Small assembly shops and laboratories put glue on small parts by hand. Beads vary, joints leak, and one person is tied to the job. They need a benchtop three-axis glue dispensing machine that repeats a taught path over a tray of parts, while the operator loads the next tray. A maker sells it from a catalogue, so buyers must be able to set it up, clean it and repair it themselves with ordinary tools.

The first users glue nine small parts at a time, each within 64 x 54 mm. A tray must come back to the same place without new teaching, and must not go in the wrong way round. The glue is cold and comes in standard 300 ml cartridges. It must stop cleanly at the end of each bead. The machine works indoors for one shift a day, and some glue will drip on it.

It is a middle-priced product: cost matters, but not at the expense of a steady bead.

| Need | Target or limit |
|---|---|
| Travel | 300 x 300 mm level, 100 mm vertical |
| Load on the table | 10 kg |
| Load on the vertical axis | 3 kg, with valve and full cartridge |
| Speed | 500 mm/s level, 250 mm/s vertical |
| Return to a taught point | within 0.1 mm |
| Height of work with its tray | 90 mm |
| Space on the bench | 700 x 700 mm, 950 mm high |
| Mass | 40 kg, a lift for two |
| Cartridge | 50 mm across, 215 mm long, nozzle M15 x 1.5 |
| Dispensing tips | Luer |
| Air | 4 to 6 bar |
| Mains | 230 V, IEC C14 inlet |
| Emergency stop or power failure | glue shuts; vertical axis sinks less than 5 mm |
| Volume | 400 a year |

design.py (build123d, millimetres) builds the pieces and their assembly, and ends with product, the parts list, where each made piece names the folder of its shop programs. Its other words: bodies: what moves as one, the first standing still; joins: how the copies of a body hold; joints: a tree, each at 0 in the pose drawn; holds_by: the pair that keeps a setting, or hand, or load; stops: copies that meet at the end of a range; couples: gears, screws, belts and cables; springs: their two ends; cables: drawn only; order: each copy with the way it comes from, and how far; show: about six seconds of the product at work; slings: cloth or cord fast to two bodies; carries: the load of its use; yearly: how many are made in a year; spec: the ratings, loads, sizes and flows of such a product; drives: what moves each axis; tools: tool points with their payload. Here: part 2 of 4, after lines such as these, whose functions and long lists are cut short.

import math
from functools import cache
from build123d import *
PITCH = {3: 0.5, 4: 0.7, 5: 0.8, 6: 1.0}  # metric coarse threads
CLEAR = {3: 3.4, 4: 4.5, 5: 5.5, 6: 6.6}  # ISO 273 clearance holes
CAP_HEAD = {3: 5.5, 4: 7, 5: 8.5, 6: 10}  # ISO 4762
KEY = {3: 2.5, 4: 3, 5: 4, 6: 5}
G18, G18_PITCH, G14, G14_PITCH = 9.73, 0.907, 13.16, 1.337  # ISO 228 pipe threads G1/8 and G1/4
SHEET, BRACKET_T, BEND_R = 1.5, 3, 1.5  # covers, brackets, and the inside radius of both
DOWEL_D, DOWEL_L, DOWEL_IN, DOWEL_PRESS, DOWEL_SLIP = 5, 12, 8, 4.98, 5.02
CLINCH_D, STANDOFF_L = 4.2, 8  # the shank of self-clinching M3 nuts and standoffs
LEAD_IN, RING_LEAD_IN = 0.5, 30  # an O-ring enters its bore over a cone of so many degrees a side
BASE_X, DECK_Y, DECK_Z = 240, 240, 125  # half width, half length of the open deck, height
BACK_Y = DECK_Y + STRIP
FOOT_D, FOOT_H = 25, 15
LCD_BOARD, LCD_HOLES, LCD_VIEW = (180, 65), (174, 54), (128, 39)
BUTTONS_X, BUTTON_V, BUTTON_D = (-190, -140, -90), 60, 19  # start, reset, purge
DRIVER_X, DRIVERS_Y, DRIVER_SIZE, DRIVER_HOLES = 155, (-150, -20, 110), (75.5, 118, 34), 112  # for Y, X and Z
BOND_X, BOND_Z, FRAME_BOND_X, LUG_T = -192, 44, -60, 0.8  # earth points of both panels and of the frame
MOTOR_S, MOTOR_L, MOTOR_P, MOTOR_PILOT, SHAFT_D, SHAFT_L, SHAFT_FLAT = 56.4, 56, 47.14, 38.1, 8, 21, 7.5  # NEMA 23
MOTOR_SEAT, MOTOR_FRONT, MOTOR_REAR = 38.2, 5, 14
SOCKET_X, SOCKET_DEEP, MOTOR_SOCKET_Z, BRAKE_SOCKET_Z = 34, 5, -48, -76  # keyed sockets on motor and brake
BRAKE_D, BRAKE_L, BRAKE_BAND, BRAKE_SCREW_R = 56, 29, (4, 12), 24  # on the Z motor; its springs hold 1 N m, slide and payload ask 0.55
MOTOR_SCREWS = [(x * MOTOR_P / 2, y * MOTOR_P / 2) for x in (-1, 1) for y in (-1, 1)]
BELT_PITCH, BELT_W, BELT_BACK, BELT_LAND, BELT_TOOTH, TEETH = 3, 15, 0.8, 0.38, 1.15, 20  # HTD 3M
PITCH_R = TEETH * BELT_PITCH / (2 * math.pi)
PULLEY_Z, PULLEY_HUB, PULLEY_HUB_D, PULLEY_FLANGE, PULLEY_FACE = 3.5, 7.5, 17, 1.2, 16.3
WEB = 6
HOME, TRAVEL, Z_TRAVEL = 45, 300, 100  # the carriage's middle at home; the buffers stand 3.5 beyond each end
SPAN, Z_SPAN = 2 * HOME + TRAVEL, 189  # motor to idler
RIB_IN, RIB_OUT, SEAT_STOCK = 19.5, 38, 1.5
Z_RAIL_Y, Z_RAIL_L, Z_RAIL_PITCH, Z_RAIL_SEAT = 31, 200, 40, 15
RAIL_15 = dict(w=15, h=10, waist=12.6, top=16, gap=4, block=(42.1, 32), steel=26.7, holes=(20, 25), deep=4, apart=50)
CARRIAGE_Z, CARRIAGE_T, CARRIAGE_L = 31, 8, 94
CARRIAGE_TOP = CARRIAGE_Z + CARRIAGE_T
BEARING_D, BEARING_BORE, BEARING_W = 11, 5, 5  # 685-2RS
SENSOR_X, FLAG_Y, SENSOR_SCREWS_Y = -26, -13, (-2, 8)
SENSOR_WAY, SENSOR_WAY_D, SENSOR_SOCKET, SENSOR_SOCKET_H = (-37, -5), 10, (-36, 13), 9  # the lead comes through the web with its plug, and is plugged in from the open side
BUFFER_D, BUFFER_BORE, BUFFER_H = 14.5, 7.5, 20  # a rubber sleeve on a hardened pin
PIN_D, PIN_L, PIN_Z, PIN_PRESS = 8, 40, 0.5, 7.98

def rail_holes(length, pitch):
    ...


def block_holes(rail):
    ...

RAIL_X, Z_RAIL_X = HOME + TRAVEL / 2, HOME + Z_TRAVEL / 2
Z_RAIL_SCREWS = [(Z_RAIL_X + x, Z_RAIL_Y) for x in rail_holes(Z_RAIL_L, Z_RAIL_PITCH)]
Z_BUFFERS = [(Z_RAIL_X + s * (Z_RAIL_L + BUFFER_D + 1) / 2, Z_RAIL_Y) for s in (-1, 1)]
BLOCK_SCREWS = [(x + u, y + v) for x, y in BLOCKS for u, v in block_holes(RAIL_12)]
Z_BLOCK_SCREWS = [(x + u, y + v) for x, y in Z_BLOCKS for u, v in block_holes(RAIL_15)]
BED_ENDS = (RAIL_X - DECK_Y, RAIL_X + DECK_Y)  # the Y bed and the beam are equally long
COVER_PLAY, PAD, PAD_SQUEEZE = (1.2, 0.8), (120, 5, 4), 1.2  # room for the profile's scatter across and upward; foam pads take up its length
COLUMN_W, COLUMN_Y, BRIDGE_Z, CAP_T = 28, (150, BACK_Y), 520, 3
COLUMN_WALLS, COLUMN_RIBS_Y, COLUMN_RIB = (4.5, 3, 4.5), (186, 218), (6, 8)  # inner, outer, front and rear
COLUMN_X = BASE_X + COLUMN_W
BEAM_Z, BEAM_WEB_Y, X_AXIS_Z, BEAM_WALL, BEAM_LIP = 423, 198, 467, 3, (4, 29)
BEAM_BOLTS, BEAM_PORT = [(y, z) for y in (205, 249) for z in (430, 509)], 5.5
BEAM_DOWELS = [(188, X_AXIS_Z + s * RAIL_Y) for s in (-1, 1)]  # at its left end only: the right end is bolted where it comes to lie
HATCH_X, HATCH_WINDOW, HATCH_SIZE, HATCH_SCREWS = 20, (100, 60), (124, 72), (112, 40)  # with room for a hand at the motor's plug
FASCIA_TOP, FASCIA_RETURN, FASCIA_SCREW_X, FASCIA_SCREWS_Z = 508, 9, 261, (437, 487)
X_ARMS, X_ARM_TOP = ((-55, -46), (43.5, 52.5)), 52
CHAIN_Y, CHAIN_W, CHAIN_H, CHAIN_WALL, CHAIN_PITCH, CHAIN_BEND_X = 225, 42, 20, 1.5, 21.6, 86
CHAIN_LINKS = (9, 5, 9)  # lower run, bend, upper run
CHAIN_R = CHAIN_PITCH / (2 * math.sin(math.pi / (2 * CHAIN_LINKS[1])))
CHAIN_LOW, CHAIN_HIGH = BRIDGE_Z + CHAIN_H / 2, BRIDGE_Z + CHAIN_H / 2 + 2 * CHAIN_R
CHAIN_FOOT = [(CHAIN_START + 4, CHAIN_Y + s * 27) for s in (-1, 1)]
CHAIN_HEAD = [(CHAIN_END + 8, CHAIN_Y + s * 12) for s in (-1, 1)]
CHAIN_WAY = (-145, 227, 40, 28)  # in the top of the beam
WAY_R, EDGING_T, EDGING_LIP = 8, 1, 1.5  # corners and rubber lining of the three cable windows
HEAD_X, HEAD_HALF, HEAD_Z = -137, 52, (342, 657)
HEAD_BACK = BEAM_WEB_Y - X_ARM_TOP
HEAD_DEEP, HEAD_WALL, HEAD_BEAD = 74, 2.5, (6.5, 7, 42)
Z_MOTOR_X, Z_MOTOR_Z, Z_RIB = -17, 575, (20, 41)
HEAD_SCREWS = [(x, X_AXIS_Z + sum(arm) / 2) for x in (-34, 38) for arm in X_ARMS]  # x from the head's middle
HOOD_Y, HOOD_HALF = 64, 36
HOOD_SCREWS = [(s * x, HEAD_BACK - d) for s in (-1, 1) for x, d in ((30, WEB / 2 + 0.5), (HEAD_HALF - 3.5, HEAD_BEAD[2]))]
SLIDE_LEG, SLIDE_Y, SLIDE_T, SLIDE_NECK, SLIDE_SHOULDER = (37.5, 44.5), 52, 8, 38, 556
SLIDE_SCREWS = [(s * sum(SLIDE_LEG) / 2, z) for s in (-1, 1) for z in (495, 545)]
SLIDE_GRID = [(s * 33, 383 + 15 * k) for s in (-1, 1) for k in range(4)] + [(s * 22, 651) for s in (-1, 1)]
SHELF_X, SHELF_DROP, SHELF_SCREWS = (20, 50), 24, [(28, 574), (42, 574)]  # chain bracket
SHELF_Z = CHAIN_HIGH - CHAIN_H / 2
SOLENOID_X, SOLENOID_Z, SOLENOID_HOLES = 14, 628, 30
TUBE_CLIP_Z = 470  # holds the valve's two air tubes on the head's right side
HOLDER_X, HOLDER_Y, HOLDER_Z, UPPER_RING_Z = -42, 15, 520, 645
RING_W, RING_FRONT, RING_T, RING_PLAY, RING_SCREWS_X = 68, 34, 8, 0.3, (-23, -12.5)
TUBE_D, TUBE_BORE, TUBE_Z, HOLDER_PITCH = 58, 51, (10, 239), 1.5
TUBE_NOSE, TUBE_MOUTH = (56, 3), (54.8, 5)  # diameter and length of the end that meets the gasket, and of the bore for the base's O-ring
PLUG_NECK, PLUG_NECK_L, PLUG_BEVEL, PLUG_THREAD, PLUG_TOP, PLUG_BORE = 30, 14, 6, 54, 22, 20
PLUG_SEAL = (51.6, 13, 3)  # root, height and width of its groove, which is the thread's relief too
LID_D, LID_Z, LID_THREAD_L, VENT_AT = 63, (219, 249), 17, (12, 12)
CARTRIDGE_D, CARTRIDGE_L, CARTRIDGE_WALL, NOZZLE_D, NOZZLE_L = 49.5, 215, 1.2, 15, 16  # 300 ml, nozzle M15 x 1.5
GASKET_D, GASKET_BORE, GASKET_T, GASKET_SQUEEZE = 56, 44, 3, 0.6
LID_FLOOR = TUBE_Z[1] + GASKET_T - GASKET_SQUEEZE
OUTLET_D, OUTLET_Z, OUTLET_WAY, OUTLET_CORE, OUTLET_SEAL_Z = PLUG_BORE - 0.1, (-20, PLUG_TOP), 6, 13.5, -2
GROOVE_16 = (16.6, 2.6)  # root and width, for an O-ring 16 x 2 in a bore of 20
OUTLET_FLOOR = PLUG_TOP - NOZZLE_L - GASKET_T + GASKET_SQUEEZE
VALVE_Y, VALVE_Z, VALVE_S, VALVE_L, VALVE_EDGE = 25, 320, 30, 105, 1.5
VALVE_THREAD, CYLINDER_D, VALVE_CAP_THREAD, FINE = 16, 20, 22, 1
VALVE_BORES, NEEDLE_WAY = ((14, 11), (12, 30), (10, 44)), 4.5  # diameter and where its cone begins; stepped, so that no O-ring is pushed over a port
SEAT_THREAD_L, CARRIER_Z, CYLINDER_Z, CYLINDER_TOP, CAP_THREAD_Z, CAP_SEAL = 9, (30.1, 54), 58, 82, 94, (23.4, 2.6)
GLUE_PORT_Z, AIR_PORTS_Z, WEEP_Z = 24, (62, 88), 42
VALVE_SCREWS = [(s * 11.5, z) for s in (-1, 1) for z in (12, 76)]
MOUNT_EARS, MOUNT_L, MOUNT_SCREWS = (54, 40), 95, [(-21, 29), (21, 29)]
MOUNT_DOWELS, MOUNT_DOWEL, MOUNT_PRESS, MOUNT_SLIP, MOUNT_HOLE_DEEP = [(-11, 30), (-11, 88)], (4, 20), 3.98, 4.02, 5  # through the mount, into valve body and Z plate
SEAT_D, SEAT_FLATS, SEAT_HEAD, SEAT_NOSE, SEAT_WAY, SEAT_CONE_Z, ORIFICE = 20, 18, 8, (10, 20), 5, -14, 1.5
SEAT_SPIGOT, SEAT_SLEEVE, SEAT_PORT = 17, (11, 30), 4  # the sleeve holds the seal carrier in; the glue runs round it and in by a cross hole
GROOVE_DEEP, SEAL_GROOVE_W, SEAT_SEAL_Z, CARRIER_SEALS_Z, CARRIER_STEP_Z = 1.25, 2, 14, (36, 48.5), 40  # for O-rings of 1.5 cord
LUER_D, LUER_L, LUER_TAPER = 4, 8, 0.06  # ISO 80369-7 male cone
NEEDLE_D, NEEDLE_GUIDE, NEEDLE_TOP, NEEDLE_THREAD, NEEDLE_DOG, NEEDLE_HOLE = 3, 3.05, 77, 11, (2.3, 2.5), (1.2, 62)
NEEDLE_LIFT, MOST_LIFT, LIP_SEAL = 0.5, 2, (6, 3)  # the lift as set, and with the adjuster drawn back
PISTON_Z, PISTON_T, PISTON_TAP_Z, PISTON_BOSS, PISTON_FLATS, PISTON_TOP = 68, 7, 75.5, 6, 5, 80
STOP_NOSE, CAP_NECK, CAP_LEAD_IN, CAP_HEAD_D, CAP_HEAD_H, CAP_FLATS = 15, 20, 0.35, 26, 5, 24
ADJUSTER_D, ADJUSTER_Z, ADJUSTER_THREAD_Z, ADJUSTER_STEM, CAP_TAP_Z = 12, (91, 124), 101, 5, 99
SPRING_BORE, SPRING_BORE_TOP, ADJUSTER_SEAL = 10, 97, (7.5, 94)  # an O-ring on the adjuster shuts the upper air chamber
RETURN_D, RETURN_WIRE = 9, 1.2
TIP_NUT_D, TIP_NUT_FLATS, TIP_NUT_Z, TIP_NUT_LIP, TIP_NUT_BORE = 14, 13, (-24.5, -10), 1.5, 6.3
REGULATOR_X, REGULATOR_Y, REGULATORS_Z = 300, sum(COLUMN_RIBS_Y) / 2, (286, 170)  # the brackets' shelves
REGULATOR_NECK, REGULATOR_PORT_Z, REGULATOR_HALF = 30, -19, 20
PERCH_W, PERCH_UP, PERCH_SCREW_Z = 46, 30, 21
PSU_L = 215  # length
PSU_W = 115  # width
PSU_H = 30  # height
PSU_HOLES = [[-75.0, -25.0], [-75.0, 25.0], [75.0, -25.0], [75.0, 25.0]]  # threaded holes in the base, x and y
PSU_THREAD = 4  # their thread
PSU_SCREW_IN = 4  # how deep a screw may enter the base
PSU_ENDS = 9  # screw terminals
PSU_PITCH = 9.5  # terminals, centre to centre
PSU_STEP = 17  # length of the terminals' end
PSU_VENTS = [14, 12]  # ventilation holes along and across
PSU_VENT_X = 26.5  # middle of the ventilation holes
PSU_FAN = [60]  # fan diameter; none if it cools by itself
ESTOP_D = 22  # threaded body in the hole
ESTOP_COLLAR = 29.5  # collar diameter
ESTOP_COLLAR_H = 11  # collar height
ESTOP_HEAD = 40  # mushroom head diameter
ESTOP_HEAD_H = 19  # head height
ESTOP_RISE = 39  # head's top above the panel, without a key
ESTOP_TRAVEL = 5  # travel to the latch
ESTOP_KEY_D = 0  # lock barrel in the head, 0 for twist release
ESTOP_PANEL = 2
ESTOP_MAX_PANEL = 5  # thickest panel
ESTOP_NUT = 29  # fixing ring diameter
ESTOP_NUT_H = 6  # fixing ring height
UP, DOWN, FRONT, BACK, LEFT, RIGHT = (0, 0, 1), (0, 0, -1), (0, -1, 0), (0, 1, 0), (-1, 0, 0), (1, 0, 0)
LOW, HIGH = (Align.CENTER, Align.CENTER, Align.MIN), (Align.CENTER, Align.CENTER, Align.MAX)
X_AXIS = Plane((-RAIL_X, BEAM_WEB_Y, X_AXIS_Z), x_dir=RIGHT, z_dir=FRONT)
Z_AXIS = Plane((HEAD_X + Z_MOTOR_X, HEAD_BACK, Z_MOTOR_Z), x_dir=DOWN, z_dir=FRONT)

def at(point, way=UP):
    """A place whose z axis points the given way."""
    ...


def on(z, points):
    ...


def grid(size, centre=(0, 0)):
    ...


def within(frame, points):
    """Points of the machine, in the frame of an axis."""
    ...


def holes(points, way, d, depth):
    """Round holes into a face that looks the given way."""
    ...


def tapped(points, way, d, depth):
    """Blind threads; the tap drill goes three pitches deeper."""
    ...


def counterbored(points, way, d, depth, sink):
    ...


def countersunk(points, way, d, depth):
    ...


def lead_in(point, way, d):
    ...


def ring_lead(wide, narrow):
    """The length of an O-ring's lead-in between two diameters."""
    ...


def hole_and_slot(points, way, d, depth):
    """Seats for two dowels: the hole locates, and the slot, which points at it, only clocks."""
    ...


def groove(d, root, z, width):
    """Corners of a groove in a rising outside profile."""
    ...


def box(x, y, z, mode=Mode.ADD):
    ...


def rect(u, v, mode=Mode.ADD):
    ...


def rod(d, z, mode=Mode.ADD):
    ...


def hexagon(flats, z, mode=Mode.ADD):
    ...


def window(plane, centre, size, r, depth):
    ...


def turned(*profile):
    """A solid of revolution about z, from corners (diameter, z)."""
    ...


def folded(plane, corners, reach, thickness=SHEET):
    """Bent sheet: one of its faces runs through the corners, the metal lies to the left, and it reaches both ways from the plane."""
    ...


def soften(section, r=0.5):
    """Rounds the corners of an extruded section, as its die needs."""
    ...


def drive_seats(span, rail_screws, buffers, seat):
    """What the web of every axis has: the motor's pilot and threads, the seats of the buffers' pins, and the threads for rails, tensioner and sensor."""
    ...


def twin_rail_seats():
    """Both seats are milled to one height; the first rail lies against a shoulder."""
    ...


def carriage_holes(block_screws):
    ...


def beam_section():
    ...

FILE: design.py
def make_beam():
    rear = BEAM_WEB_Y - BACK_Y
    with BuildPart() as part:
        with BuildSketch(Plane.YZ.offset(BED_ENDS[0])):
            add(beam_section())
        extrude(amount=2 * BASE_X)
        twin_rail_seats()
        for s in (-1, 1):
            holes(within(X_AXIS, [(s * BASE_X, y, z) for y, z in BEAM_BOLTS]), (s, 0, 0), 6, 14)
        holes(within(X_AXIS, [(-BASE_X, y, z) for y, z in BEAM_DOWELS]), LEFT, DOWEL_PRESS, DOWEL_IN + 1)
        window(Plane.XY.offset(rear), (HATCH_X, 0), HATCH_WINDOW, 5.5, BEAM_WALL)
        holes(on(rear, grid(HATCH_SCREWS, (HATCH_X, 0))), DOWN, 3, BEAM_WALL)
        window(Plane.XZ.offset(X_AXIS_Z - BRIDGE_Z), (CHAIN_WAY[0] + RAIL_X, BEAM_WEB_Y - CHAIN_WAY[1]), CHAIN_WAY[2:], WAY_R, BEAM_WALL)
        tapped(within(X_AXIS, [(x, y, BRIDGE_Z) for x, y in CHAIN_FOOT]), BACK, 3, 5.5)
    return part.part


def make_motor_hatch():
    with BuildPart() as part:
        with BuildSketch():
            RectangleRounded(*HATCH_SIZE, 4)
            with GridLocations(*HATCH_SCREWS, 2, 2):
                Circle(CLEAR[3] / 2, mode=Mode.SUBTRACT)
        extrude(amount=-SHEET)
    return part.part


def make_beam_cover():
    """It draws out sideways from behind the head."""
    face = COLUMN_Y[0] - SHEET
    with BuildPart() as part:
        add(folded(Plane.YZ, [(face + FASCIA_RETURN, FASCIA_TOP), (face, FASCIA_TOP), (face, BEAM_Z), (face + FASCIA_RETURN, BEAM_Z)], COLUMN_X))
        holes([(s * FASCIA_SCREW_X, face, z) for s in (-1, 1) for z in FASCIA_SCREWS_Z], FRONT, CLEAR[3], SHEET)
    return part.part


def make_x_carriage():
    ends = (-CARRIAGE_L / 2, CARRIAGE_L / 2)
    with BuildPart() as part:
        box(ends, (X_ARMS[0][0], X_ARMS[1][1]), (CARRIAGE_Z, X_ARM_TOP))
        box(ends, (X_ARMS[0][1], X_ARMS[1][0]), (CARRIAGE_TOP, X_ARM_TOP), Mode.SUBTRACT)
        carriage_holes(BLOCK_SCREWS)
        tapped([(x, z - X_AXIS_Z, X_ARM_TOP) for x, z in HEAD_SCREWS], UP, 4, 10)
    return part.part


def make_regulator_bracket():
    with BuildPart() as part:
        add(folded(Plane.XZ, [(COLUMN_X - REGULATOR_X, PERCH_UP), (COLUMN_X - REGULATOR_X, 0), (REGULATOR_HALF, 0)], PERCH_W / 2, BRACKET_T))
        holes([(0, 0, BRACKET_T)], UP, REGULATOR_NECK + 0.4, BRACKET_T)
        holes([(COLUMN_X - REGULATOR_X, y - REGULATOR_Y, PERCH_SCREW_Z) for y in COLUMN_RIBS_Y], LEFT, CLEAR[4], BRACKET_T)
    return part.part


# ================================================================ head
def on_head(points, y=HEAD_BACK):
    """Places across the head's face, in the frame of the Z axis."""
    return within(Z_AXIS, [(HEAD_X + x, y, z) for x, z in points])


def housing_section():
    with BuildSketch() as section:
        rect((-HEAD_HALF - Z_MOTOR_X, HEAD_HALF - Z_MOTOR_X), (0, WEB))
        rect(Z_RIB, (0, Z_RAIL_SEAT + SEAT_STOCK))
        for s in (-1, 1):
            wall = s * HEAD_HALF - Z_MOTOR_X
            rect((wall, wall - s * HEAD_WALL), (0, HEAD_DEEP))
            rect((wall, wall - s * HEAD_BEAD[0]), (HEAD_BEAD[2] - HEAD_BEAD[1] / 2, HEAD_BEAD[2] + HEAD_BEAD[1] / 2))
    return soften(section.sketch)


HOUSING_ENDS = (Z_MOTOR_Z - HEAD_Z[1] + SHEET, Z_MOTOR_Z - HEAD_Z[0] - SHEET)
SOLENOID_SCREWS = [(SOLENOID_X + s * SOLENOID_HOLES / 2, SOLENOID_Z) for s in (-1, 1)]


def make_head_housing():
    with BuildPart() as part:
        with BuildSketch(Plane.YZ.offset(HOUSING_ENDS[0])):
            add(housing_section())
        extrude(amount=HOUSING_ENDS[1] - HOUSING_ENDS[0])
        box(HOUSING_ENDS, (Z_RIB[0], Z_RAIL_Y + RAIL_15["w"] / 2), (Z_RAIL_SEAT, Z_RAIL_SEAT + SEAT_STOCK), Mode.SUBTRACT)
        drive_seats(Z_SPAN, Z_RAIL_SCREWS, Z_BUFFERS, Z_RAIL_SEAT)
        holes(on_head(HEAD_SCREWS), DOWN, CLEAR[4], WEB)
        holes(on_head(SHELF_SCREWS), DOWN, 4, WEB)
        holes(on_head(SOLENOID_SCREWS), DOWN, 3, WEB)
        holes(on_head([(HEAD_HALF, TUBE_CLIP_Z)], HEAD_BACK - HEAD_BEAD[2]), BACK, 4, HEAD_BEAD[0])
        for z, way in ((HEAD_Z[1] - SHEET, LEFT), (HEAD_Z[0] + SHEET, RIGHT)):
            tapped(within(Z_AXIS, [(HEAD_X + x, y, z) for x, y in HOOD_SCREWS]), way, 3, 6)
    return part.part


def make_head_cover():
    """Top, front strip and bottom in one; the slide's legs pass on both sides of the strip."""
    with BuildPart() as part:
        add(folded(Plane.YZ, [(HEAD_BACK, HEAD_Z[1]), (HOOD_Y, HEAD_Z[1]), (HOOD_Y, HEAD_Z[0]), (HEAD_BACK, HEAD_Z[0])], HOOD_HALF))
        for z in (HEAD_Z[1], HEAD_Z[0] + SHEET):
            box((-HEAD_HALF, HEAD_HALF), (HEAD_BACK - HEAD_DEEP, HEAD_BACK), (z - SHEET, z))
            holes(on(z, HOOD_SCREWS), UP, CLEAR[3], SHEET)
    return part.part


def z_saddle_section():
    with BuildSketch() as section:
        rect((-SLIDE_LEG[1] - Z_MOTOR_X, SLIDE_LEG[1] - Z_MOTOR_X), (CARRIAGE_Z, HEAD_BACK - SLIDE_Y - SLIDE_T))
        rect((-SLIDE_LEG[0] - Z_MOTOR_X, SLIDE_LEG[0] - Z_MOTOR_X), (CARRIAGE_TOP, HEAD_BACK), Mode.SUBTRACT)
    return soften(section.sketch)


def make_z_saddle():
    with BuildPart() as part:
        with BuildSketch(Plane.YZ):
            add(z_saddle_section())
        extrude(amount=CARRIAGE_L / 2, both=True)
        carriage_holes(Z_BLOCK_SCREWS)
        tapped([(x - HOME, y, z) for x, y, z in on_head(SLIDE_SCREWS, SLIDE_Y + SLIDE_T)], UP, 4, 10)
    return part.part


def make_z_plate():
    with BuildPart() as part:
        with BuildSketch(Plane.XZ) as outline:
            rect((-HEAD_HALF, HEAD_HALF), (HEAD_Z[0], SLIDE_SHOULDER))
            rect((-SLIDE_NECK, SLIDE_NECK), HEAD_Z)
            fillet(outline.vertices().filter_by(lambda v: abs(v.X) == SLIDE_NECK and v.Y < HEAD_Z[1]), 6.5)
        extrude(amount=-SLIDE_T)
        counterbored([(x, 0, z) for x, z in SLIDE_SCREWS], FRONT, 4, SLIDE_T, 4)
        holes([(x, 0, z) for x, z in SLIDE_GRID] + [(x, 0, VALVE_Z + z) for x, z in MOUNT_SCREWS], FRONT, 4, SLIDE_T)
        hole_and_slot([(x, 0, VALVE_Z + z) for x, z in MOUNT_DOWELS], FRONT, MOUNT_SLIP, SLIDE_T)
        countersunk([(x, SLIDE_T, z - RING_T / 2) for x in RING_SCREWS_X for z in (HOLDER_Z, UPPER_RING_Z)], BACK, 4, SLIDE_T)
    return part.part


def coil(d, wire, length):
    with BuildPart() as part:
        rod(d, (0, length))
        rod(d - 2 * wire, (0, length), Mode.SUBTRACT)
    return part.part


def make_chain_bracket():
    middle, half = sum(SHELF_X) / 2, (SHELF_X[1] - SHELF_X[0]) / 2
    with BuildPart() as part:
        add(folded(Plane.YZ.offset(middle), [(CHAIN_Y + CHAIN_W / 2, SHELF_Z), (HEAD_BACK, SHELF_Z), (HEAD_BACK, SHELF_Z - SHELF_DROP)], half, BRACKET_T))
        holes([(x, HEAD_BACK, z) for x, z in SHELF_SCREWS], FRONT, CLEAR[4], BRACKET_T)
        holes([(x - HEAD_X, y, SHELF_Z) for x, y in CHAIN_HEAD], UP, 3, BRACKET_T)
    return part.part


# ================================================================ cartridge holder
def holder_bracket(bore):
    rear = SLIDE_Y - HOLDER_Y
    with BuildPart() as part:
        box((-RING_W / 2, RING_W / 2), (-RING_FRONT, rear), (-RING_T, 0))
        holes([(0, 0, 0)], UP, bore + RING_PLAY, RING_T)
        lead_in((0, 0, 0), UP, bore + RING_PLAY)
        holes([(0, -RING_FRONT, -RING_T / 2)], FRONT, 4, RING_FRONT)  # thumb screw
        tapped([(x - HOLDER_X, rear, -RING_T / 2) for x in RING_SCREWS_X], BACK, 4, 9.5)
    return part.part


def make_upper_holder_bracket():
    return holder_bracket(TUBE_D)


def make_lower_holder_bracket():
    return holder_bracket(PLUG_NECK)


def make_holder_tube():
    (low, high), (nose, nose_l), (mouth, mouth_l), core = TUBE_Z, TUBE_NOSE, TUBE_MOUTH, PLUG_THREAD - 1.6
    return turned((mouth + 1, low), (TUBE_D, low), (TUBE_D, high - nose_l - 1), (nose, high - nose_l), (nose, high), (TUBE_BORE + 1, high), (TUBE_BORE, high - LEAD_IN),
                  (TUBE_BORE, PLUG_TOP + 4), (core, PLUG_TOP + 4), (core, PLUG_TOP + 1), (PLUG_THREAD, PLUG_TOP + 1), (PLUG_THREAD, low + mouth_l), (mouth, low + mouth_l),
                  (mouth, low + ring_lead(mouth + 1, mouth)))


def make_holder_base():
    shoulder, land, (root, seal_z, seal_w) = TUBE_Z[0], TUBE_MOUTH[0] - 0.1, PLUG_SEAL
    return turned((PLUG_BORE, -PLUG_NECK_L), (PLUG_NECK - 2, -PLUG_NECK_L), (PLUG_NECK, 1 - PLUG_NECK_L), (PLUG_NECK, 0), (TUBE_D - 2 * PLUG_BEVEL, 0), (TUBE_D, PLUG_BEVEL),
                  (TUBE_D, shoulder), (land, shoulder), *groove(land, root, seal_z, seal_w)[:3], (PLUG_THREAD, seal_z + seal_w / 2), (PLUG_THREAD, PLUG_TOP - 1),
                  (PLUG_THREAD - 2, PLUG_TOP), (PLUG_BORE + 2, PLUG_TOP), (PLUG_BORE, PLUG_TOP - ring_lead(PLUG_BORE + 2, PLUG_BORE)))


def make_holder_cap():
    low, high = LID_Z
    with BuildPart() as part:
        add(turned((TUBE_D, low), (LID_D - 1, low), (LID_D, low + 0.5), (LID_D, high - 0.5), (LID_D - 1, high), (G18, high), (G18, LID_FLOOR), (TUBE_D - 1.6, LID_FLOOR),
                   (TUBE_D - 1.6, low + LID_THREAD_L + 1), (TUBE_D, low + LID_THREAD_L + 1)))
        holes(on(high, [VENT_AT]), UP, 5, high - LID_FLOOR)
    return part.part


def make_cap_gasket():  # it seals on the tube's end, clear of the cartridge
    return coil(GASKET_D, (GASKET_D - GASKET_BORE) / 2, GASKET_T)


def make_outlet_adapter():  # screwed on the nozzle and sealed in the base; a push on it from below lifts the cartridge out
    (low, high), (root, width) = OUTLET_Z, GROOVE_16
    thread_end = PLUG_TOP - NOZZLE_L
    return turned((G18, low), (OUTLET_D - 1, low), (OUTLET_D, low + 0.5), *groove(OUTLET_D, root, OUTLET_SEAL_Z, width), (OUTLET_D, high - 0.5), (OUTLET_D - 1, high),
                  (NOZZLE_D, high), (NOZZLE_D, thread_end), (OUTLET_CORE, thread_end), (OUTLET_CORE, OUTLET_FLOOR), (OUTLET_WAY, OUTLET_FLOOR), (OUTLET_WAY, low + 10),
                  (8.8, low + 10), (8.8, low + 7), (G18, low + 7))


# ================================================================ valve
def make_valve_mount():
    with BuildPart() as part:
        with BuildSketch(Plane.XZ.offset(-VALVE_S / 2)) as outline:
            rect((-MOUNT_EARS[0] / 2, MOUNT_EARS[0] / 2), (0, MOUNT_EARS[1]))
            rect((-VALVE_S / 2 - 1, VALVE_S / 2 + 1), (0, MOUNT_L))
            fillet(outline.vertices(), 3.5)
        extrude(amount=VALVE_Y + VALVE_S / 2 - SLIDE_Y)
        rear = SLIDE_Y - VALVE_Y
        counterbored([(x, rear, z) for x, z in VALVE_SCREWS], BACK, 3, rear, 7)
        holes([(x, rear, z) for x, z in MOUNT_SCREWS], BACK, CLEAR[4], rear)
        holes([(x, rear, z) for x, z in MOUNT_DOWELS], BACK, MOUNT_PRESS, rear)
    return part.part


def ring_cone(wide, narrow, z, way):
    """An O-ring's lead-in; its wide end lies at z and looks the given way."""
    with Locations(at((0, 0, z), way)):
        Cone(narrow / 2, wide / 2, ring_lead(wide, narrow), align=HIGH, mode=Mode.SUBTRACT)


def make_valve_body():
    half, seal_z = VALVE_S / 2, VALVE_L - CAP_SEAL[1]
    with BuildPart() as part:
        Box(VALVE_S, VALVE_S, VALVE_L, align=LOW)
        chamfer(part.edges().filter_by(Axis.Z), VALVE_EDGE)
        rod(NEEDLE_WAY, (0, VALVE_L), Mode.SUBTRACT)
        rod(VALVE_THREAD, (0, SEAT_THREAD_L), Mode.SUBTRACT)
        wide = VALVE_THREAD - FINE
        for d, z in VALVE_BORES:
            rod(wide, (0, z), Mode.SUBTRACT)
            ring_cone(wide, d, z, DOWN)
            wide = d
        rod(wide, (0, CARRIER_Z[1]), Mode.SUBTRACT)
        rod(CYLINDER_D, (CYLINDER_Z, VALVE_L), Mode.SUBTRACT)
        rod(VALVE_CAP_THREAD - FINE, (CYLINDER_TOP, VALVE_L), Mode.SUBTRACT)  # the piston's ring passes the upper port untouched
        ring_cone(VALVE_CAP_THREAD - FINE, CYLINDER_D, CYLINDER_TOP, UP)
        rod(VALVE_CAP_THREAD, (CAP_THREAD_Z, VALVE_L), Mode.SUBTRACT)
        rod(CAP_SEAL[0], (seal_z, VALVE_L), Mode.SUBTRACT)
        ring_cone(CAP_SEAL[0] + 2 * CAP_LEAD_IN, CAP_SEAL[0], VALVE_L, UP)
        holes([(0, -half, GLUE_PORT_Z)], FRONT, 8.8, half)
        holes([(0, -half, GLUE_PORT_Z)], FRONT, G18, 7)
        holes([(half, 0, z) for z in AIR_PORTS_Z], RIGHT, 5, half)
        holes([(-half, 0, WEEP_Z)], LEFT, 2, half)  # drains what passes either seal
        tapped([(x, half, z) for x, z in VALVE_SCREWS], BACK, 3, 6)
        hole_and_slot([(x, half, z) for x, z in MOUNT_DOWELS], BACK, MOUNT_SLIP, MOUNT_HOLE_DEEP)
    return part.part


SEAT_EDGE_Z = SEAT_CONE_Z - (SEAT_WAY - ORIFICE) / 2 * math.tan(math.radians(31))  # where the seat's cone meets the orifice
SEAT_ROOT, *CARRIER_ROOTS = (d - 2 * GROOVE_DEEP for d, _ in VALVE_BORES)
SEAT_RELIEF_D, NOSE_RELIEF_D, TIP_NUT_TAP_Z = VALVE_THREAD - 1.6, SEAT_NOSE[0] - 1.6, -SEAT_NOSE[1] - 1.5


def make_valve_seat():
    nose, spigot, (sleeve, top) = -SEAT_NOSE[1], VALVE_BORES[0][0] - 0.05, SEAT_SLEEVE
    with BuildPart() as part:
        add(turned((ORIFICE, nose - LUER_L), (LUER_D, nose - LUER_L), (LUER_D + LUER_TAPER * LUER_L, nose), (SEAT_NOSE[0] - 1.4, nose), (SEAT_NOSE[0], nose + 0.7),
                   (SEAT_NOSE[0], TIP_NUT_Z[1]), (NOSE_RELIEF_D, TIP_NUT_Z[1]), (NOSE_RELIEF_D, -SEAT_HEAD), (SEAT_D, -SEAT_HEAD), (SEAT_D, 0), (SEAT_RELIEF_D, 0), (SEAT_RELIEF_D, 2),
                   (VALVE_THREAD, 2), (VALVE_THREAD, SEAT_THREAD_L - 2), (spigot, SEAT_THREAD_L - 1), *groove(spigot, SEAT_ROOT, SEAT_SEAL_Z, SEAL_GROOVE_W), (spigot, SEAT_SPIGOT),
                   (sleeve, SEAT_SPIGOT + 2.5), (sleeve, top - LEAD_IN), (sleeve - 1, top), (SEAT_WAY, top), (SEAT_WAY, SEAT_CONE_Z), (ORIFICE, SEAT_EDGE_Z)))
        holes([(0, -sleeve / 2, GLUE_PORT_Z)], FRONT, SEAT_PORT, sleeve)
        for s in (-1, 1):
            box((s * SEAT_FLATS / 2, s * SEAT_D), (-SEAT_D, SEAT_D), (-SEAT_HEAD, 0), Mode.SUBTRACT)
    return part.part


def make_tip_nut():
    """Its lip draws the tip's flange onto the Luer cone."""
    (low, high), core = TIP_NUT_Z, SEAT_NOSE[0] - FINE
    with BuildPart() as part:
        add(turned((TIP_NUT_BORE, low), (TIP_NUT_D - 3, low), (TIP_NUT_D, low + 1.5), (TIP_NUT_D, high - LEAD_IN), (TIP_NUT_D - 1, high), (SEAT_NOSE[0], high),
                   (SEAT_NOSE[0], TIP_NUT_TAP_Z), (core, TIP_NUT_TAP_Z), (core, low + TIP_NUT_LIP), (TIP_NUT_BORE, low + TIP_NUT_LIP)))
        for s in (-1, 1):
            box((-TIP_NUT_D, TIP_NUT_D), (s * TIP_NUT_FLATS / 2, s * TIP_NUT_D), (low, low + 8), Mode.SUBTRACT)
    return part.part


def make_seal_carrier():
    """The needle's guide lies dry between the two lip seals; with the seat unscrewed, the whole pack pushes out downward."""
    (low, high), (seal, seal_h) = CARRIER_Z, LIP_SEAL
    wide, narrow = (d - 0.1 for d, _ in VALVE_BORES[1:])
    with BuildPart() as part:
        add(turned((seal, low), (wide, low), *groove(wide, CARRIER_ROOTS[0], CARRIER_SEALS_Z[0], SEAL_GROOVE_W), (wide, CARRIER_STEP_Z - 1), (narrow, CARRIER_STEP_Z),
                   *groove(narrow, CARRIER_ROOTS[1], CARRIER_SEALS_Z[1], SEAL_GROOVE_W), (narrow, high - LEAD_IN), (narrow - 1, high), (seal, high), (seal, high - seal_h),
                   (NEEDLE_GUIDE, high - seal_h), (NEEDLE_GUIDE, low + seal_h), (seal, low + seal_h)))
        holes([(-narrow / 2, 0, WEEP_Z)], LEFT, 1.5, narrow / 2)
    return part.part


def make_needle():
    """Its 90 degree point closes on the edge of the orifice; its dog bottoms in the piston, and a pin in the cross hole holds it while that is screwed on."""
    point, (dog, dog_l) = SEAT_EDGE_Z + (NEEDLE_D - ORIFICE) / 2, NEEDLE_DOG
    with BuildPart() as part:
        add(turned((0, point - 1.1), (0.8, point - 1.1), (NEEDLE_D, point), (NEEDLE_D, NEEDLE_TOP - dog_l - 0.35), (dog, NEEDLE_TOP - dog_l), (dog, NEEDLE_TOP), (0, NEEDLE_TOP)))
        holes([(NEEDLE_D / 2, 0, NEEDLE_HOLE[1])], RIGHT, NEEDLE_HOLE[0], NEEDLE_D)
    return part.part


def make_piston():
    """Its thread is blind, so no air passes it, and is set with thread locker; the boss meets the adjuster."""
    d, top, core, (root, width) = CYLINDER_D - 0.15, PISTON_Z + PISTON_T, 3 - PITCH[3], GROOVE_16
    with BuildPart() as part:
        add(turned((3, PISTON_Z), (d - 1, PISTON_Z), (d, PISTON_Z + LEAD_IN), *groove(d, root, PISTON_Z + PISTON_T / 2, width), (d, top), (PISTON_BOSS, top),
                   (PISTON_BOSS, PISTON_TOP - LEAD_IN), (PISTON_BOSS - 1, PISTON_TOP), (0, PISTON_TOP), (0, NEEDLE_TOP), (core, NEEDLE_TOP), (core, PISTON_TAP_Z), (3, PISTON_TAP_Z)))
        for s in (-1, 1):
            box((-PISTON_BOSS, PISTON_BOSS), (s * PISTON_FLATS / 2, s * PISTON_BOSS), (top + 1, PISTON_TOP), Mode.SUBTRACT)
    return part.part


def make_valve_cap():
    """Its nose guides the spring, and stops the piston if the adjuster is drawn right back."""
    nose, neck, top = PISTON_Z + PISTON_T + MOST_LIFT, VALVE_L - CAP_SEAL[1], VALVE_L + CAP_HEAD_H
    with BuildPart() as part:
        add(turned((SPRING_BORE, nose), (STOP_NOSE, nose), (STOP_NOSE, CAP_THREAD_Z + 0.5), (VALVE_CAP_THREAD - 1.4, CAP_THREAD_Z + 0.5), (VALVE_CAP_THREAD, CAP_THREAD_Z + 1.2),
                   (VALVE_CAP_THREAD, neck), (CAP_NECK, neck), (CAP_NECK, VALVE_L), (CAP_HEAD_D, VALVE_L), (CAP_HEAD_D, top - LEAD_IN), (CAP_HEAD_D - 1, top), (ADJUSTER_D, top),
                   (ADJUSTER_D, CAP_TAP_Z), (ADJUSTER_D - FINE, CAP_TAP_Z), (ADJUSTER_D - FINE, SPRING_BORE_TOP + 0.9), (SPRING_BORE, SPRING_BORE_TOP)))
        for s in (-1, 1):
            box((-CAP_HEAD_D, CAP_HEAD_D), (s * CAP_FLATS / 2, s * CAP_HEAD_D), (VALVE_L + 1, top), Mode.SUBTRACT)
    return part.part


def make_adjuster():
    """The stroke stop, which sets the flow: screwed in it holds the needle shut, and each turn back gives 1 mm of lift."""
    (low, high), d, end = ADJUSTER_Z, SPRING_BORE - 0.05, PISTON_TOP + NEEDLE_LIFT
    with BuildPart() as part:
        add(turned((0, end), (ADJUSTER_STEM - 0.6, end), (ADJUSTER_STEM, end + 0.3), (ADJUSTER_STEM, low - 3.5), (6.4, low - 2.5), (6.4, low), (d - 0.6, low), (d, low + 0.3),
                   *groove(d, *ADJUSTER_SEAL, SEAL_GROOVE_W), (d, ADJUSTER_THREAD_Z), (ADJUSTER_D - 1.4, ADJUSTER_THREAD_Z), (ADJUSTER_D, ADJUSTER_THREAD_Z + 0.7),
                   (ADJUSTER_D, high - 0.7), (ADJUSTER_D - 1.4, high), (0, high)))
        box((-ADJUSTER_D, ADJUSTER_D), (-1, 1), (high - 2, high), Mode.SUBTRACT)
    return part.part


RETURN_L = ADJUSTER_Z[0] - PISTON_Z - PISTON_T


def make_return_spring():
    return coil(RETURN_D, RETURN_WIRE, RETURN_L)


# ================================================================ bought: fasteners
@cache
def cap_screw(d, length):
    with BuildPart() as part:
        add(turned((0, -length), (0.77 * d, -length), (d, 0.12 * d - length), (d, 0), (CAP_HEAD[d], 0), (CAP_HEAD[d], 0.9 * d), (CAP_HEAD[d] - 0.17 * d, d), (0, d)))
        hexagon(KEY[d], (0.45 * d, d), Mode.SUBTRACT)
    return part.part


@cache
def button_screw(d, length):
    with BuildPart() as part:
        with BuildSketch(Plane.XZ):
            with BuildLine():
                Polyline((0.39 * d, 0.55 * d), (0, 0.55 * d), (0, -length), (0.39 * d, -length), (d / 2, 0.12 * d - length), (d / 2, 0), (0.95 * d, 0), (0.95 * d, 0.08 * d))
                RadiusArc((0.95 * d, 0.08 * d), (0.39 * d, 0.55 * d), -1.1 * d)
            make_face()
        revolve(axis=Axis.Z)
        hexagon(KEY[d] - 0.5, (0.2 * d, d), Mode.SUBTRACT)
    return part.part


@cache
def sunk_screw(d, length):
    with BuildPart() as part:
        add(turned((0, -length), (0.8 * d, -length), (d, 0.1 * d - length), (d, -0.62 * d), (2.24 * d, 0), (0, 0)))
        hexagon(KEY[d] - 0.5 - 0.5 * (d > 4), (-0.45 * d, 0), Mode.SUBTRACT)
    return part.part


@cache
def set_screw(d, length):
    with BuildPart() as part:
        add(turned((0, -length), (0.77 * d, -length), (d, 0.12 * d - length), (d, 0), (0, 0)))
        hexagon(d / 2, (-0.4 * d, 0), Mode.SUBTRACT)
    return part.part


@cache
def nut(d, flats, height):
    with BuildPart() as part:
        hexagon(flats, (0, height))
        rod(d, (0, height), Mode.SUBTRACT)
    return part.part


@cache
def hex_bolt(d, length, flats, head):
    with BuildPart() as part:
        add(turned((0, -length), (0.77 * d, -length), (d, 0.12 * d - length), (d, 0), (0, 0)))
        hexagon(flats, (0, head))
    return part.part


def make_locking_nut():
    with BuildPart() as part:
        hexagon(7, (0, 3.2))
        rod(6.6, (0, 5))
        rod(4, (0, 5), Mode.SUBTRACT)
    return part.part


def make_clinch_nut():
    return turned((3, -0.9), (CLINCH_D, -0.9), (CLINCH_D, 0), (6.3, 0), (6.3, 1.5), (3, 1.5))


def dowel_pin(d, length):
    return turned((0, 0), (0.8 * d, 0), (d, 0.1 * d), (d, length - 0.1 * d), (0.8 * d, length), (0, length))


def make_standoff():
    return coil(CLINCH_D, (CLINCH_D - 3) / 2, STANDOFF_L)


def make_earth_stud():
    return turned((0, 0), (4, 0), (4, 11.5), (3.1, 12), (0, 12))


LUG_END = (19, 0, 2.3)


def make_earth_lug():
    with BuildPart() as part:
        rod(8, (0, LUG_T))
        box((0, 9), (-2, 2), (0, LUG_T))
        with Locations(at((8, 0, 2.3), RIGHT)):
            Cylinder(2.3, 11, align=LOW)
        rod(4.3, (0, 1), Mode.SUBTRACT)
    return part.part


def make_idler_screw():
    with BuildPart() as part:
        add(button_screw(3, 5))
        rod(6.9, (0, 0.6))
    return part.part


def thumb_screw(length):
    with BuildPart() as part:
        add(turned((0, -length), (3.2, -length), (4, 0.4 - length), (4, 0), (11, 0), (12, 0.5), (12, 5.5), (11, 6), (0, 6)))
        with PolarLocations(6.3, 18):
            Cylinder(0.7, 6, align=LOW, mode=Mode.SUBTRACT)
    return part.part


@cache
def o_ring(bore, cord):
    """As stretched in its groove."""
    with BuildPart() as part:
        Torus((bore + cord) / 2, cord / 2)
    return part.part


def make_foot():
    return turned((0, -FOOT_H), (FOOT_D - 4, -FOOT_H), (FOOT_D, 0), (6, 0), (6, 12), (0, 12))


def make_buffer_pin():
    return turned((0, 0), (PIN_D - 1, 0), (PIN_D, 1), (PIN_D, PIN_L - 0.5), (PIN_D - 1, PIN_L), (0, PIN_L))

def make_buffer():
    return coil(BUFFER_D, (BUFFER_D - BUFFER_BORE) / 2, BUFFER_H)


def make_lead_grommet():
    return turned((7.5, -WEB), (SENSOR_WAY_D - 0.5, -WEB), (SENSOR_WAY_D + 0.3, 1 - WEB), (SENSOR_WAY_D + 0.3, 0), (13, 0), (13, 1), (7.5, 1))


def make_cover_pad():
    with BuildPart() as part:
        Box(*PAD, align=LOW)
    return part.part


def edging(size, wall):
    """A rubber U-strip laid round the edge of a cable window."""
    with BuildPart() as part:
        for grow, start, length in ((0, 0, wall), (EDGING_LIP, -EDGING_T, EDGING_T), (EDGING_LIP, wall, EDGING_T)):
            with BuildSketch(Plane.XY.offset(start)):
                RectangleRounded(size[0] + 2 * grow, size[1] + 2 * grow, WAY_R + grow)
                RectangleRounded(size[0] - 2 * EDGING_T, size[1] - 2 * EDGING_T, WAY_R - EDGING_T, mode=Mode.SUBTRACT)
            extrude(amount=length)
    return part.part


# ================================================================ bought: drives and guides
def motor_block(top, tall):
    with BuildPart() as part:
        box((-MOTOR_S / 2, MOTOR_S / 2), (-MOTOR_S / 2, MOTOR_S / 2), (top - tall, top))
        chamfer(part.edges().filter_by(Axis.Z), 4)
        if top < 0:  # room for the screws' heads
            with BuildSketch(Plane.XY.offset(top)):
                with PolarLocations(MOTOR_P / math.sqrt(2) + 10, 4, start_angle=45):
                    SlotCenterToCenter(20, 9.6)
            extrude(amount=-tall, mode=Mode.SUBTRACT)
    return part.part


def socket(z, width):
    """A keyed socket that looks toward +x."""
    box((SOCKET_X - 2 * SOCKET_DEEP, SOCKET_X), (-width / 2, width / 2), (z - 4.5, z + 4.5))
    box((SOCKET_X - SOCKET_DEEP, SOCKET_X), (1 - width / 2, width / 2 - 1), (z - 3.5, z + 3.5), Mode.SUBTRACT)
    box((SOCKET_X - SOCKET_DEEP, SOCKET_X), (-1.5, 1.5), (z, z + 4.5), Mode.SUBTRACT)


def make_motor():
    """End caps and stator."""
    with BuildPart() as part:
        add(motor_block(0, MOTOR_FRONT))
        add(motor_block(-MOTOR_FRONT, MOTOR_L - MOTOR_FRONT))
        rod(MOTOR_PILOT, (0, 1.6))
        rod(33, (MOTOR_REAR - MOTOR_L, -MOTOR_FRONT - 3), Mode.SUBTRACT)
        holes(on(0, MOTOR_SCREWS), UP, 5.1, MOTOR_FRONT)
        socket(MOTOR_SOCKET_Z, 16)
        rod(SHAFT_D + 0.1, (3 - MOTOR_L, 1.6), Mode.SUBTRACT)
    return part.part


def make_rotor():
    """The shaft is rated for a side load of 75 N, 20 from the flange."""
    with BuildPart() as part:
        rod(SHAFT_D, (3.1 - MOTOR_L, SHAFT_L))
        chamfer(part.edges().group_by(Axis.Z)[-1], 0.4)
        rod(32.6, (MOTOR_REAR - MOTOR_L + 0.1, -MOTOR_FRONT - 3.1))
        box((SHAFT_FLAT - SHAFT_D / 2, SHAFT_D), (-SHAFT_D, SHAFT_D), (5, SHAFT_L), Mode.SUBTRACT)
    return part.part


def make_brake():
    """Under its dust band, springs clamp a disc on the motor's rear shaft; the coil frees it while it has 24 V."""
    end = -MOTOR_L - BRAKE_L
    with BuildPart() as part:
        rod(BRAKE_D - 1, (end, -MOTOR_L))
        rod(BRAKE_D, [-MOTOR_L - z for z in BRAKE_BAND])
        with Locations((0, 0, end)), PolarLocations(BRAKE_SCREW_R, 3, start_angle=60):  # the heads of its three screws
            Cylinder(CAP_HEAD[3] / 2, 3, align=HIGH)
        socket(BRAKE_SOCKET_Z, 8)
    return part.part


def make_pulley():
    teeth_z, top, outside = PULLEY_HUB + PULLEY_FLANGE, PULLEY_HUB + 2 * PULLEY_FLANGE + PULLEY_FACE, PITCH_R - BELT_LAND
    with BuildPart() as part:
        with BuildSketch(Plane.XY.offset(teeth_z)):
            Circle(outside)
            with PolarLocations(outside + 0.75, TEETH):
                SlotOverall(4.1, 2.05, mode=Mode.SUBTRACT)
        extrude(amount=PULLEY_FACE)
        rod(PULLEY_HUB_D, (0, PULLEY_HUB))
        rod(23, (PULLEY_HUB, teeth_z))
        rod(23, (top - PULLEY_FLANGE, top))
        rod(SHAFT_D, (0, top), Mode.SUBTRACT)
        holes([(PULLEY_HUB_D / 2, 0, PULLEY_HUB / 2)], RIGHT, 3, PULLEY_HUB_D / 2)
    return part.part


def belt(span, clamp_x):
    """An endless belt round two wheels; a tooth lies in the middle of the clamp."""
    def point(s, out):
        s, arc, r = s % (2 * span + TEETH * BELT_PITCH), TEETH * BELT_PITCH / 2, PITCH_R + out
        if s < span:
            return s, r
        if s < span + arc:
            return span + r * math.sin((s - span) / PITCH_R), r * math.cos((s - span) / PITCH_R)
        if s < 2 * span + arc:
            return 2 * span + arc - s, -r
        return -r * math.sin((s - 2 * span - arc) / PITCH_R), -r * math.cos((s - 2 * span - arc) / PITCH_R)

    tooth = [(-0.95, -BELT_LAND), (-0.4, -BELT_LAND - BELT_TOOTH), (0.4, -BELT_LAND - BELT_TOOTH), (0.95, -BELT_LAND)]
    with BuildPart() as part:
        with BuildSketch():
            with Locations((span / 2, 0)):
                SlotCenterToCenter(span, 2 * (PITCH_R + BELT_BACK))
            Polygon(*[point(clamp_x + k * BELT_PITCH + u, out) for k in range(2 * span // BELT_PITCH + TEETH) for u, out in tooth][::-1], align=None, mode=Mode.SUBTRACT)
        extrude(amount=BELT_W / 2, both=True)
    return part.part


def make_bearing_inner():
    return coil(6.9, (6.9 - BEARING_BORE) / 2, BEARING_W)


def make_bearing_outer():
    return turned((7, 0.3), (9.6, 0.3), (9.6, 0), (BEARING_D, 0), (BEARING_D, BEARING_W), (9.6, BEARING_W), (9.6, BEARING_W - 0.3), (7, BEARING_W - 0.3))


def rail_bar(size, length, play=0):
    w, n, h = size["w"] / 2 + play, size["waist"] / 2 + play, size["h"]
    with BuildPart() as part:
        with BuildSketch(Plane.YZ):
            Polygon((0, -play), (w, -play), (w, 0.45 * h), (n, 0.58 * h), (n, 0.68 * h), (w, 0.8 * h), (w, h + play), (0, h + play), align=None)
            mirror(about=Plane.YZ)
        extrude(amount=length / 2, both=True)
    return part.part


def rail(size, length, pitch):
    with BuildPart() as part:
        add(rail_bar(size, length))
        spots = [(x, 0, size["h"]) for x in rail_holes(length, pitch)]
        holes(spots, UP, 3.5, size["h"])
        holes(spots, UP, 6, 4.5)
    return part.part


def rail_block(size):
    (length, width), top = size["block"], size["top"]
    with BuildPart() as part:
        box((-size["steel"] / 2, size["steel"] / 2), (-width / 2, width / 2), (size["gap"], top))
        box((-length / 2, length / 2), (0.4 - width / 2, width / 2 - 0.4), (size["gap"], top - 0.5))  # end caps with wipers
        add(rail_bar(size, length, 0.1), mode=Mode.SUBTRACT)
        holes(on(top, block_holes(size)), UP, 3, size["deep"])
    return part.part


def make_home_sensor():
    x, y = SENSOR_SOCKET[0] - SENSOR_X, SENSOR_SOCKET[1]
    with BuildPart() as part:
        box((-3.5, 3.5), (FLAG_Y - 6, SENSOR_SCREWS_Y[1] + 4), (0, 3))
        box((-3, 3), (FLAG_Y - 6, FLAG_Y + 6), (0, 14))
        box((-3, 3), (FLAG_Y - 2.5, FLAG_Y + 2.5), (4, 14), Mode.SUBTRACT)
        box((x - 3.5, 0), (y - 4, y + 4), (0, 3))
        box((x - 3.5, x + 3.5), (y - 4, y + 4), (0, SENSOR_SOCKET_H))
        box((x - 2.5, x + 2.5), (y - 3, y + 3), (SENSOR_SOCKET_H - SOCKET_DEEP, SENSOR_SOCKET_H), Mode.SUBTRACT)
        box((x, x + 3.5), (y - 1, y + 1), (SENSOR_SOCKET_H - SOCKET_DEEP, SENSOR_SOCKET_H), Mode.SUBTRACT)  # keyway
        holes([(0, v, 3) for v in SENSOR_SCREWS_Y], UP, 3.2, 3)
    return part.part


def make_cable_chain():
    lower, bend, upper = CHAIN_LINKS
    pins = [(-k * CHAIN_PITCH, -CHAIN_R) for k in range(lower, 0, -1)]
    pins += [(CHAIN_R * math.sin(k * math.pi / bend), -CHAIN_R * math.cos(k * math.pi / bend)) for k in range(bend + 1)]
    pins += [(-k * CHAIN_PITCH, CHAIN_R) for k in range(1, upper + 1)]
    links = [Location(((a[0] + b[0]) / 2, (a[1] + b[1]) / 2), math.degrees(math.atan2(b[1] - a[1], b[0] - a[0]))) for a, b in zip(pins, pins[1:])]
    bar, middle = (CHAIN_H - CHAIN_WALL) / 2, CHAIN_LOW + CHAIN_R
    with BuildPart() as part:
        with BuildSketch(Plane.XZ.offset(CHAIN_W / 2)):  # side plates
            with Locations(*links):
                SlotCenterToCenter(CHAIN_PITCH, CHAIN_H)
            with Locations(*pins):
                Circle(3, mode=Mode.SUBTRACT)
                Circle(2.2)
                Rectangle(7, 1)
            with Locations(*links), Locations((0, 0)):
                Rectangle(0.8, CHAIN_H - 6, mode=Mode.SUBTRACT)
        extrude(amount=-CHAIN_WALL)
        mirror(about=Plane.XZ)
        with BuildSketch(Plane.XZ):  # cross bars: wide outside, narrow inside
            with Locations(*links[:-1]), Locations((0, -bar)):
                Rectangle(CHAIN_PITCH - 3, CHAIN_WALL)
            with Locations(*links), Locations((0, bar)):
                Rectangle(CHAIN_PITCH - 9, CHAIN_WALL)
        extrude(amount=CHAIN_W / 2, both=True)
        foot, head = ([(x - CHAIN_BEND_X, y - CHAIN_Y) for x, y in spots] for spots in (CHAIN_FOOT, CHAIN_HEAD))
        box((foot[0][0] - 4, foot[0][0] + 6), (foot[0][1] - 5, foot[1][1] + 5), (BRIDGE_Z - middle, BRIDGE_Z - middle + CHAIN_WALL))
        box((head[0][0] - 6, head[0][0] + 6), (-CHAIN_W / 2, CHAIN_W / 2), (SHELF_Z - middle, SHELF_Z - middle + CHAIN_WALL))
        holes(on(BRIDGE_Z - middle, foot) + on(SHELF_Z - middle, head), DOWN, CLEAR[3], CHAIN_WALL)
    return part.part


# ================================================================ bought: electrics but for the display
def make_psu_supply():
    edge = PSU_L / 2 - PSU_STEP  # the cover ends here, the terminals begin
    side = -PSU_W / 2 + 3 + PSU_ENDS * PSU_PITCH / 2  # middle of the terminals
    low = Align.CENTER, Align.CENTER, Align.MIN
    with BuildPart() as supply:
        with Locations((-PSU_STEP / 2, 0, 0)):
            Box(PSU_L - PSU_STEP, PSU_W, PSU_H, align=low)
        Box(PSU_L, PSU_W, 1.5, align=low)
        with Locations((edge + PSU_STEP / 2 - 1, side, 0)):
            Box(PSU_STEP - 2, PSU_ENDS * PSU_PITCH + 1.5, PSU_H - 13, align=low)
        with Locations(*[(edge + PSU_STEP / 2 - 1, side + (k - PSU_ENDS / 2) * PSU_PITCH, 0) for k in range(PSU_ENDS + 1)]):
            Box(PSU_STEP - 2, 1.5, PSU_H - 5, align=low)
        with Locations(*[(edge + PSU_STEP / 2, side + (k + 0.5 - PSU_ENDS / 2) * PSU_PITCH, PSU_H - 13) for k in range(PSU_ENDS)]):
            Cylinder(PSU_PITCH * 0.35, 2.5, align=low)  # terminal screws
        with Locations(*[(edge + PSU_STEP / 2, side + (k + 0.5 - PSU_ENDS / 2) * PSU_PITCH, PSU_H - 10.5) for k in range(PSU_ENDS)]):
            Box(PSU_PITCH * 0.6, 1, 1.6, mode=Mode.SUBTRACT)
        with Locations(Location((edge, PSU_W / 2 - 5, PSU_H / 2), (0, 90, 0))):
            Cylinder(2.5, 4, align=low)  # trims the output voltage
        with Locations((PSU_VENT_X, 0, PSU_H)):
            with GridLocations(8, 8, *PSU_VENTS):
                Cylinder(2.5, 2, mode=Mode.SUBTRACT)
        for fan in PSU_FAN:
            with BuildSketch(Plane.XY.offset(PSU_H)):
                with Locations((-PSU_L / 2 + fan / 2 + 8, 0)):
                    for r in (1, 0.78, 0.56):
                        Circle(r * fan / 2)
                        Circle(r * fan / 2 - 4, mode=Mode.SUBTRACT)
                    Rectangle(fan, 3, mode=Mode.SUBTRACT)
                    Rectangle(3, fan, mode=Mode.SUBTRACT)
            extrude(amount=-1, mode=Mode.SUBTRACT)
        with Locations(*[(x, y, 0) for x, y in PSU_HOLES]):
            Cylinder(PSU_THREAD / 2, PSU_SCREW_IN, align=low, mode=Mode.SUBTRACT)
    return supply.part


def make_psu_terminal_cover():
    edge = PSU_L / 2 - PSU_STEP
    with BuildPart() as cover:
        with Locations((edge + 0.3, -PSU_W / 2 + 3 + PSU_ENDS * PSU_PITCH / 2, PSU_H - 0.5)):
            Box(PSU_STEP - 0.3, PSU_ENDS * PSU_PITCH + 1.5, 1.2, align=(Align.MIN, Align.CENTER, Align.MAX))
        with Locations((PSU_L / 2, -PSU_W / 2 + 3 + PSU_ENDS * PSU_PITCH / 2, PSU_H - 0.5)):
            Box(1.2, PSU_ENDS * PSU_PITCH + 1.5, 7, align=(Align.MAX, Align.CENTER, Align.MAX))
    return cover.part


def make_stepper_driver():
    w, length, h = DRIVER_SIZE
    with BuildPart() as part:
        box((-w / 2, w / 2), (-length / 2, length / 2), (0, 3))
        box((-w / 2, w / 2), (7 - length / 2, length / 2 - 7), (0, h))
        with Locations((8, 0, h)), GridLocations(7, 1, 7, 1):
            Box(4, length, 12, mode=Mode.SUBTRACT)
        for y in ((-46, -14), (10, 46)):  # signal plug; supply and motor plug
            box((-w / 2 - 10, 0), y, (12, 26))
        holes([(0, s * DRIVER_HOLES / 2, 3) for s in (-1, 1)], UP, CLEAR[3], 3)
    return part.part


def make_display():
    """Seen from the panel's outside; its board lies on the standoffs."""
    with BuildPart() as part:
        box((-LCD_BOARD[0] / 2, LCD_BOARD[0] / 2), (-LCD_BOARD[1] / 2, LCD_BOARD[1] / 2), (-STANDOFF_L - 1.6, -STANDOFF_L))
        box((-76, 76), (-26, 26), (-STANDOFF_L, -SHEET - 0.3))
        box((-LCD_VIEW[0] / 2, LCD_VIEW[0] / 2), (-LCD_VIEW[1] / 2, LCD_VIEW[1] / 2), (-STANDOFF_L, -0.1))
        box((-13, 13), (-28, -22), (-STANDOFF_L - 10, -STANDOFF_L))
        holes(on(-STANDOFF_L, grid(LCD_HOLES)), UP, 3.2, 1.6)
    return part.part


def make_button():
    with BuildPart() as part:
        add(turned((0, -30), (17, -30), (17, -16), (BUTTON_D, -16), (BUTTON_D, 0), (22, 0), (22, 1), (19, 2), (15, 2), (15, 1), (14.5, 1), (14.5, 2.3), (0, 2.3)))
        with Locations((0, 0, -30)), GridLocations(9.5, 1, 2, 1):
            Box(0.5, 2.8, 7, align=HIGH)
    return part.part


def make_estop_body():
    with BuildPart() as body:
        Cylinder(ESTOP_COLLAR / 2, ESTOP_COLLAR_H, align=(Align.CENTER, Align.CENTER, Align.MIN))
        fillet(body.edges().group_by(Axis.Z)[-1], 1.2)
        Cylinder(ESTOP_D / 2, ESTOP_MAX_PANEL + ESTOP_NUT_H + 2, rotation=(180, 0, 0), align=(Align.CENTER, Align.CENTER, Align.MIN))
        with Locations((0, 0, ESTOP_COLLAR_H)):
            Cylinder(0.41 * ESTOP_D + 0.15, 2 * ESTOP_TRAVEL + 2, mode=Mode.SUBTRACT)  # the head's stem slides here
    return body.part


def make_estop_head():
    with BuildPart() as head:
        with Locations((0, 0, ESTOP_RISE - ESTOP_HEAD_H / 2)):
            Cylinder(ESTOP_HEAD / 2, ESTOP_HEAD_H)
        fillet(head.edges().group_by(Axis.Z)[-1], 0.5 * ESTOP_HEAD_H)
        fillet(head.edges().group_by(Axis.Z)[0], 1.5)
        with Locations((0, 0, ESTOP_COLLAR_H - 0.8)):
            Cylinder(0.41 * ESTOP_D, ESTOP_RISE - ESTOP_COLLAR_H - 2, align=(Align.CENTER, Align.CENTER, Align.MIN))
        if ESTOP_KEY_D:
            with Locations((0, 0, ESTOP_RISE - 1)):
                Cylinder(ESTOP_KEY_D / 2, 5, align=(Align.CENTER, Align.CENTER, Align.MIN))
            with Locations((0, 0, ESTOP_RISE + 4)):
                Box(2, 0.55 * ESTOP_KEY_D, 6, mode=Mode.SUBTRACT)  # keyway
        else:
            with BuildSketch(Plane.XY.offset(ESTOP_RISE)):  # arrows that show the way to turn
                for a in (0, 120, 240):
                    SlotArc(CenterArc((0, 0), 0.19 * ESTOP_HEAD, a, 60), 0.035 * ESTOP_HEAD)
                    with Locations(Location((0.19 * ESTOP_HEAD * math.cos(math.radians(a)), 0.19 * ESTOP_HEAD * math.sin(math.radians(a)), 0), (0, 0, a + 30))):
                        RegularPolygon(0.07 * ESTOP_HEAD, 3)
            extrude(amount=-0.7, mode=Mode.SUBTRACT)
    return head.part


def make_estop_nut():
    with BuildPart() as nut:
        with Locations((0, 0, -ESTOP_PANEL - ESTOP_NUT_H / 2)):
            Cylinder(ESTOP_NUT / 2, ESTOP_NUT_H)
            with PolarLocations(ESTOP_NUT / 2, 12):
                Cylinder(0.05 * ESTOP_NUT, ESTOP_NUT_H, mode=Mode.SUBTRACT)
            Cylinder(ESTOP_D / 2, ESTOP_NUT_H, mode=Mode.SUBTRACT)
    return nut.part
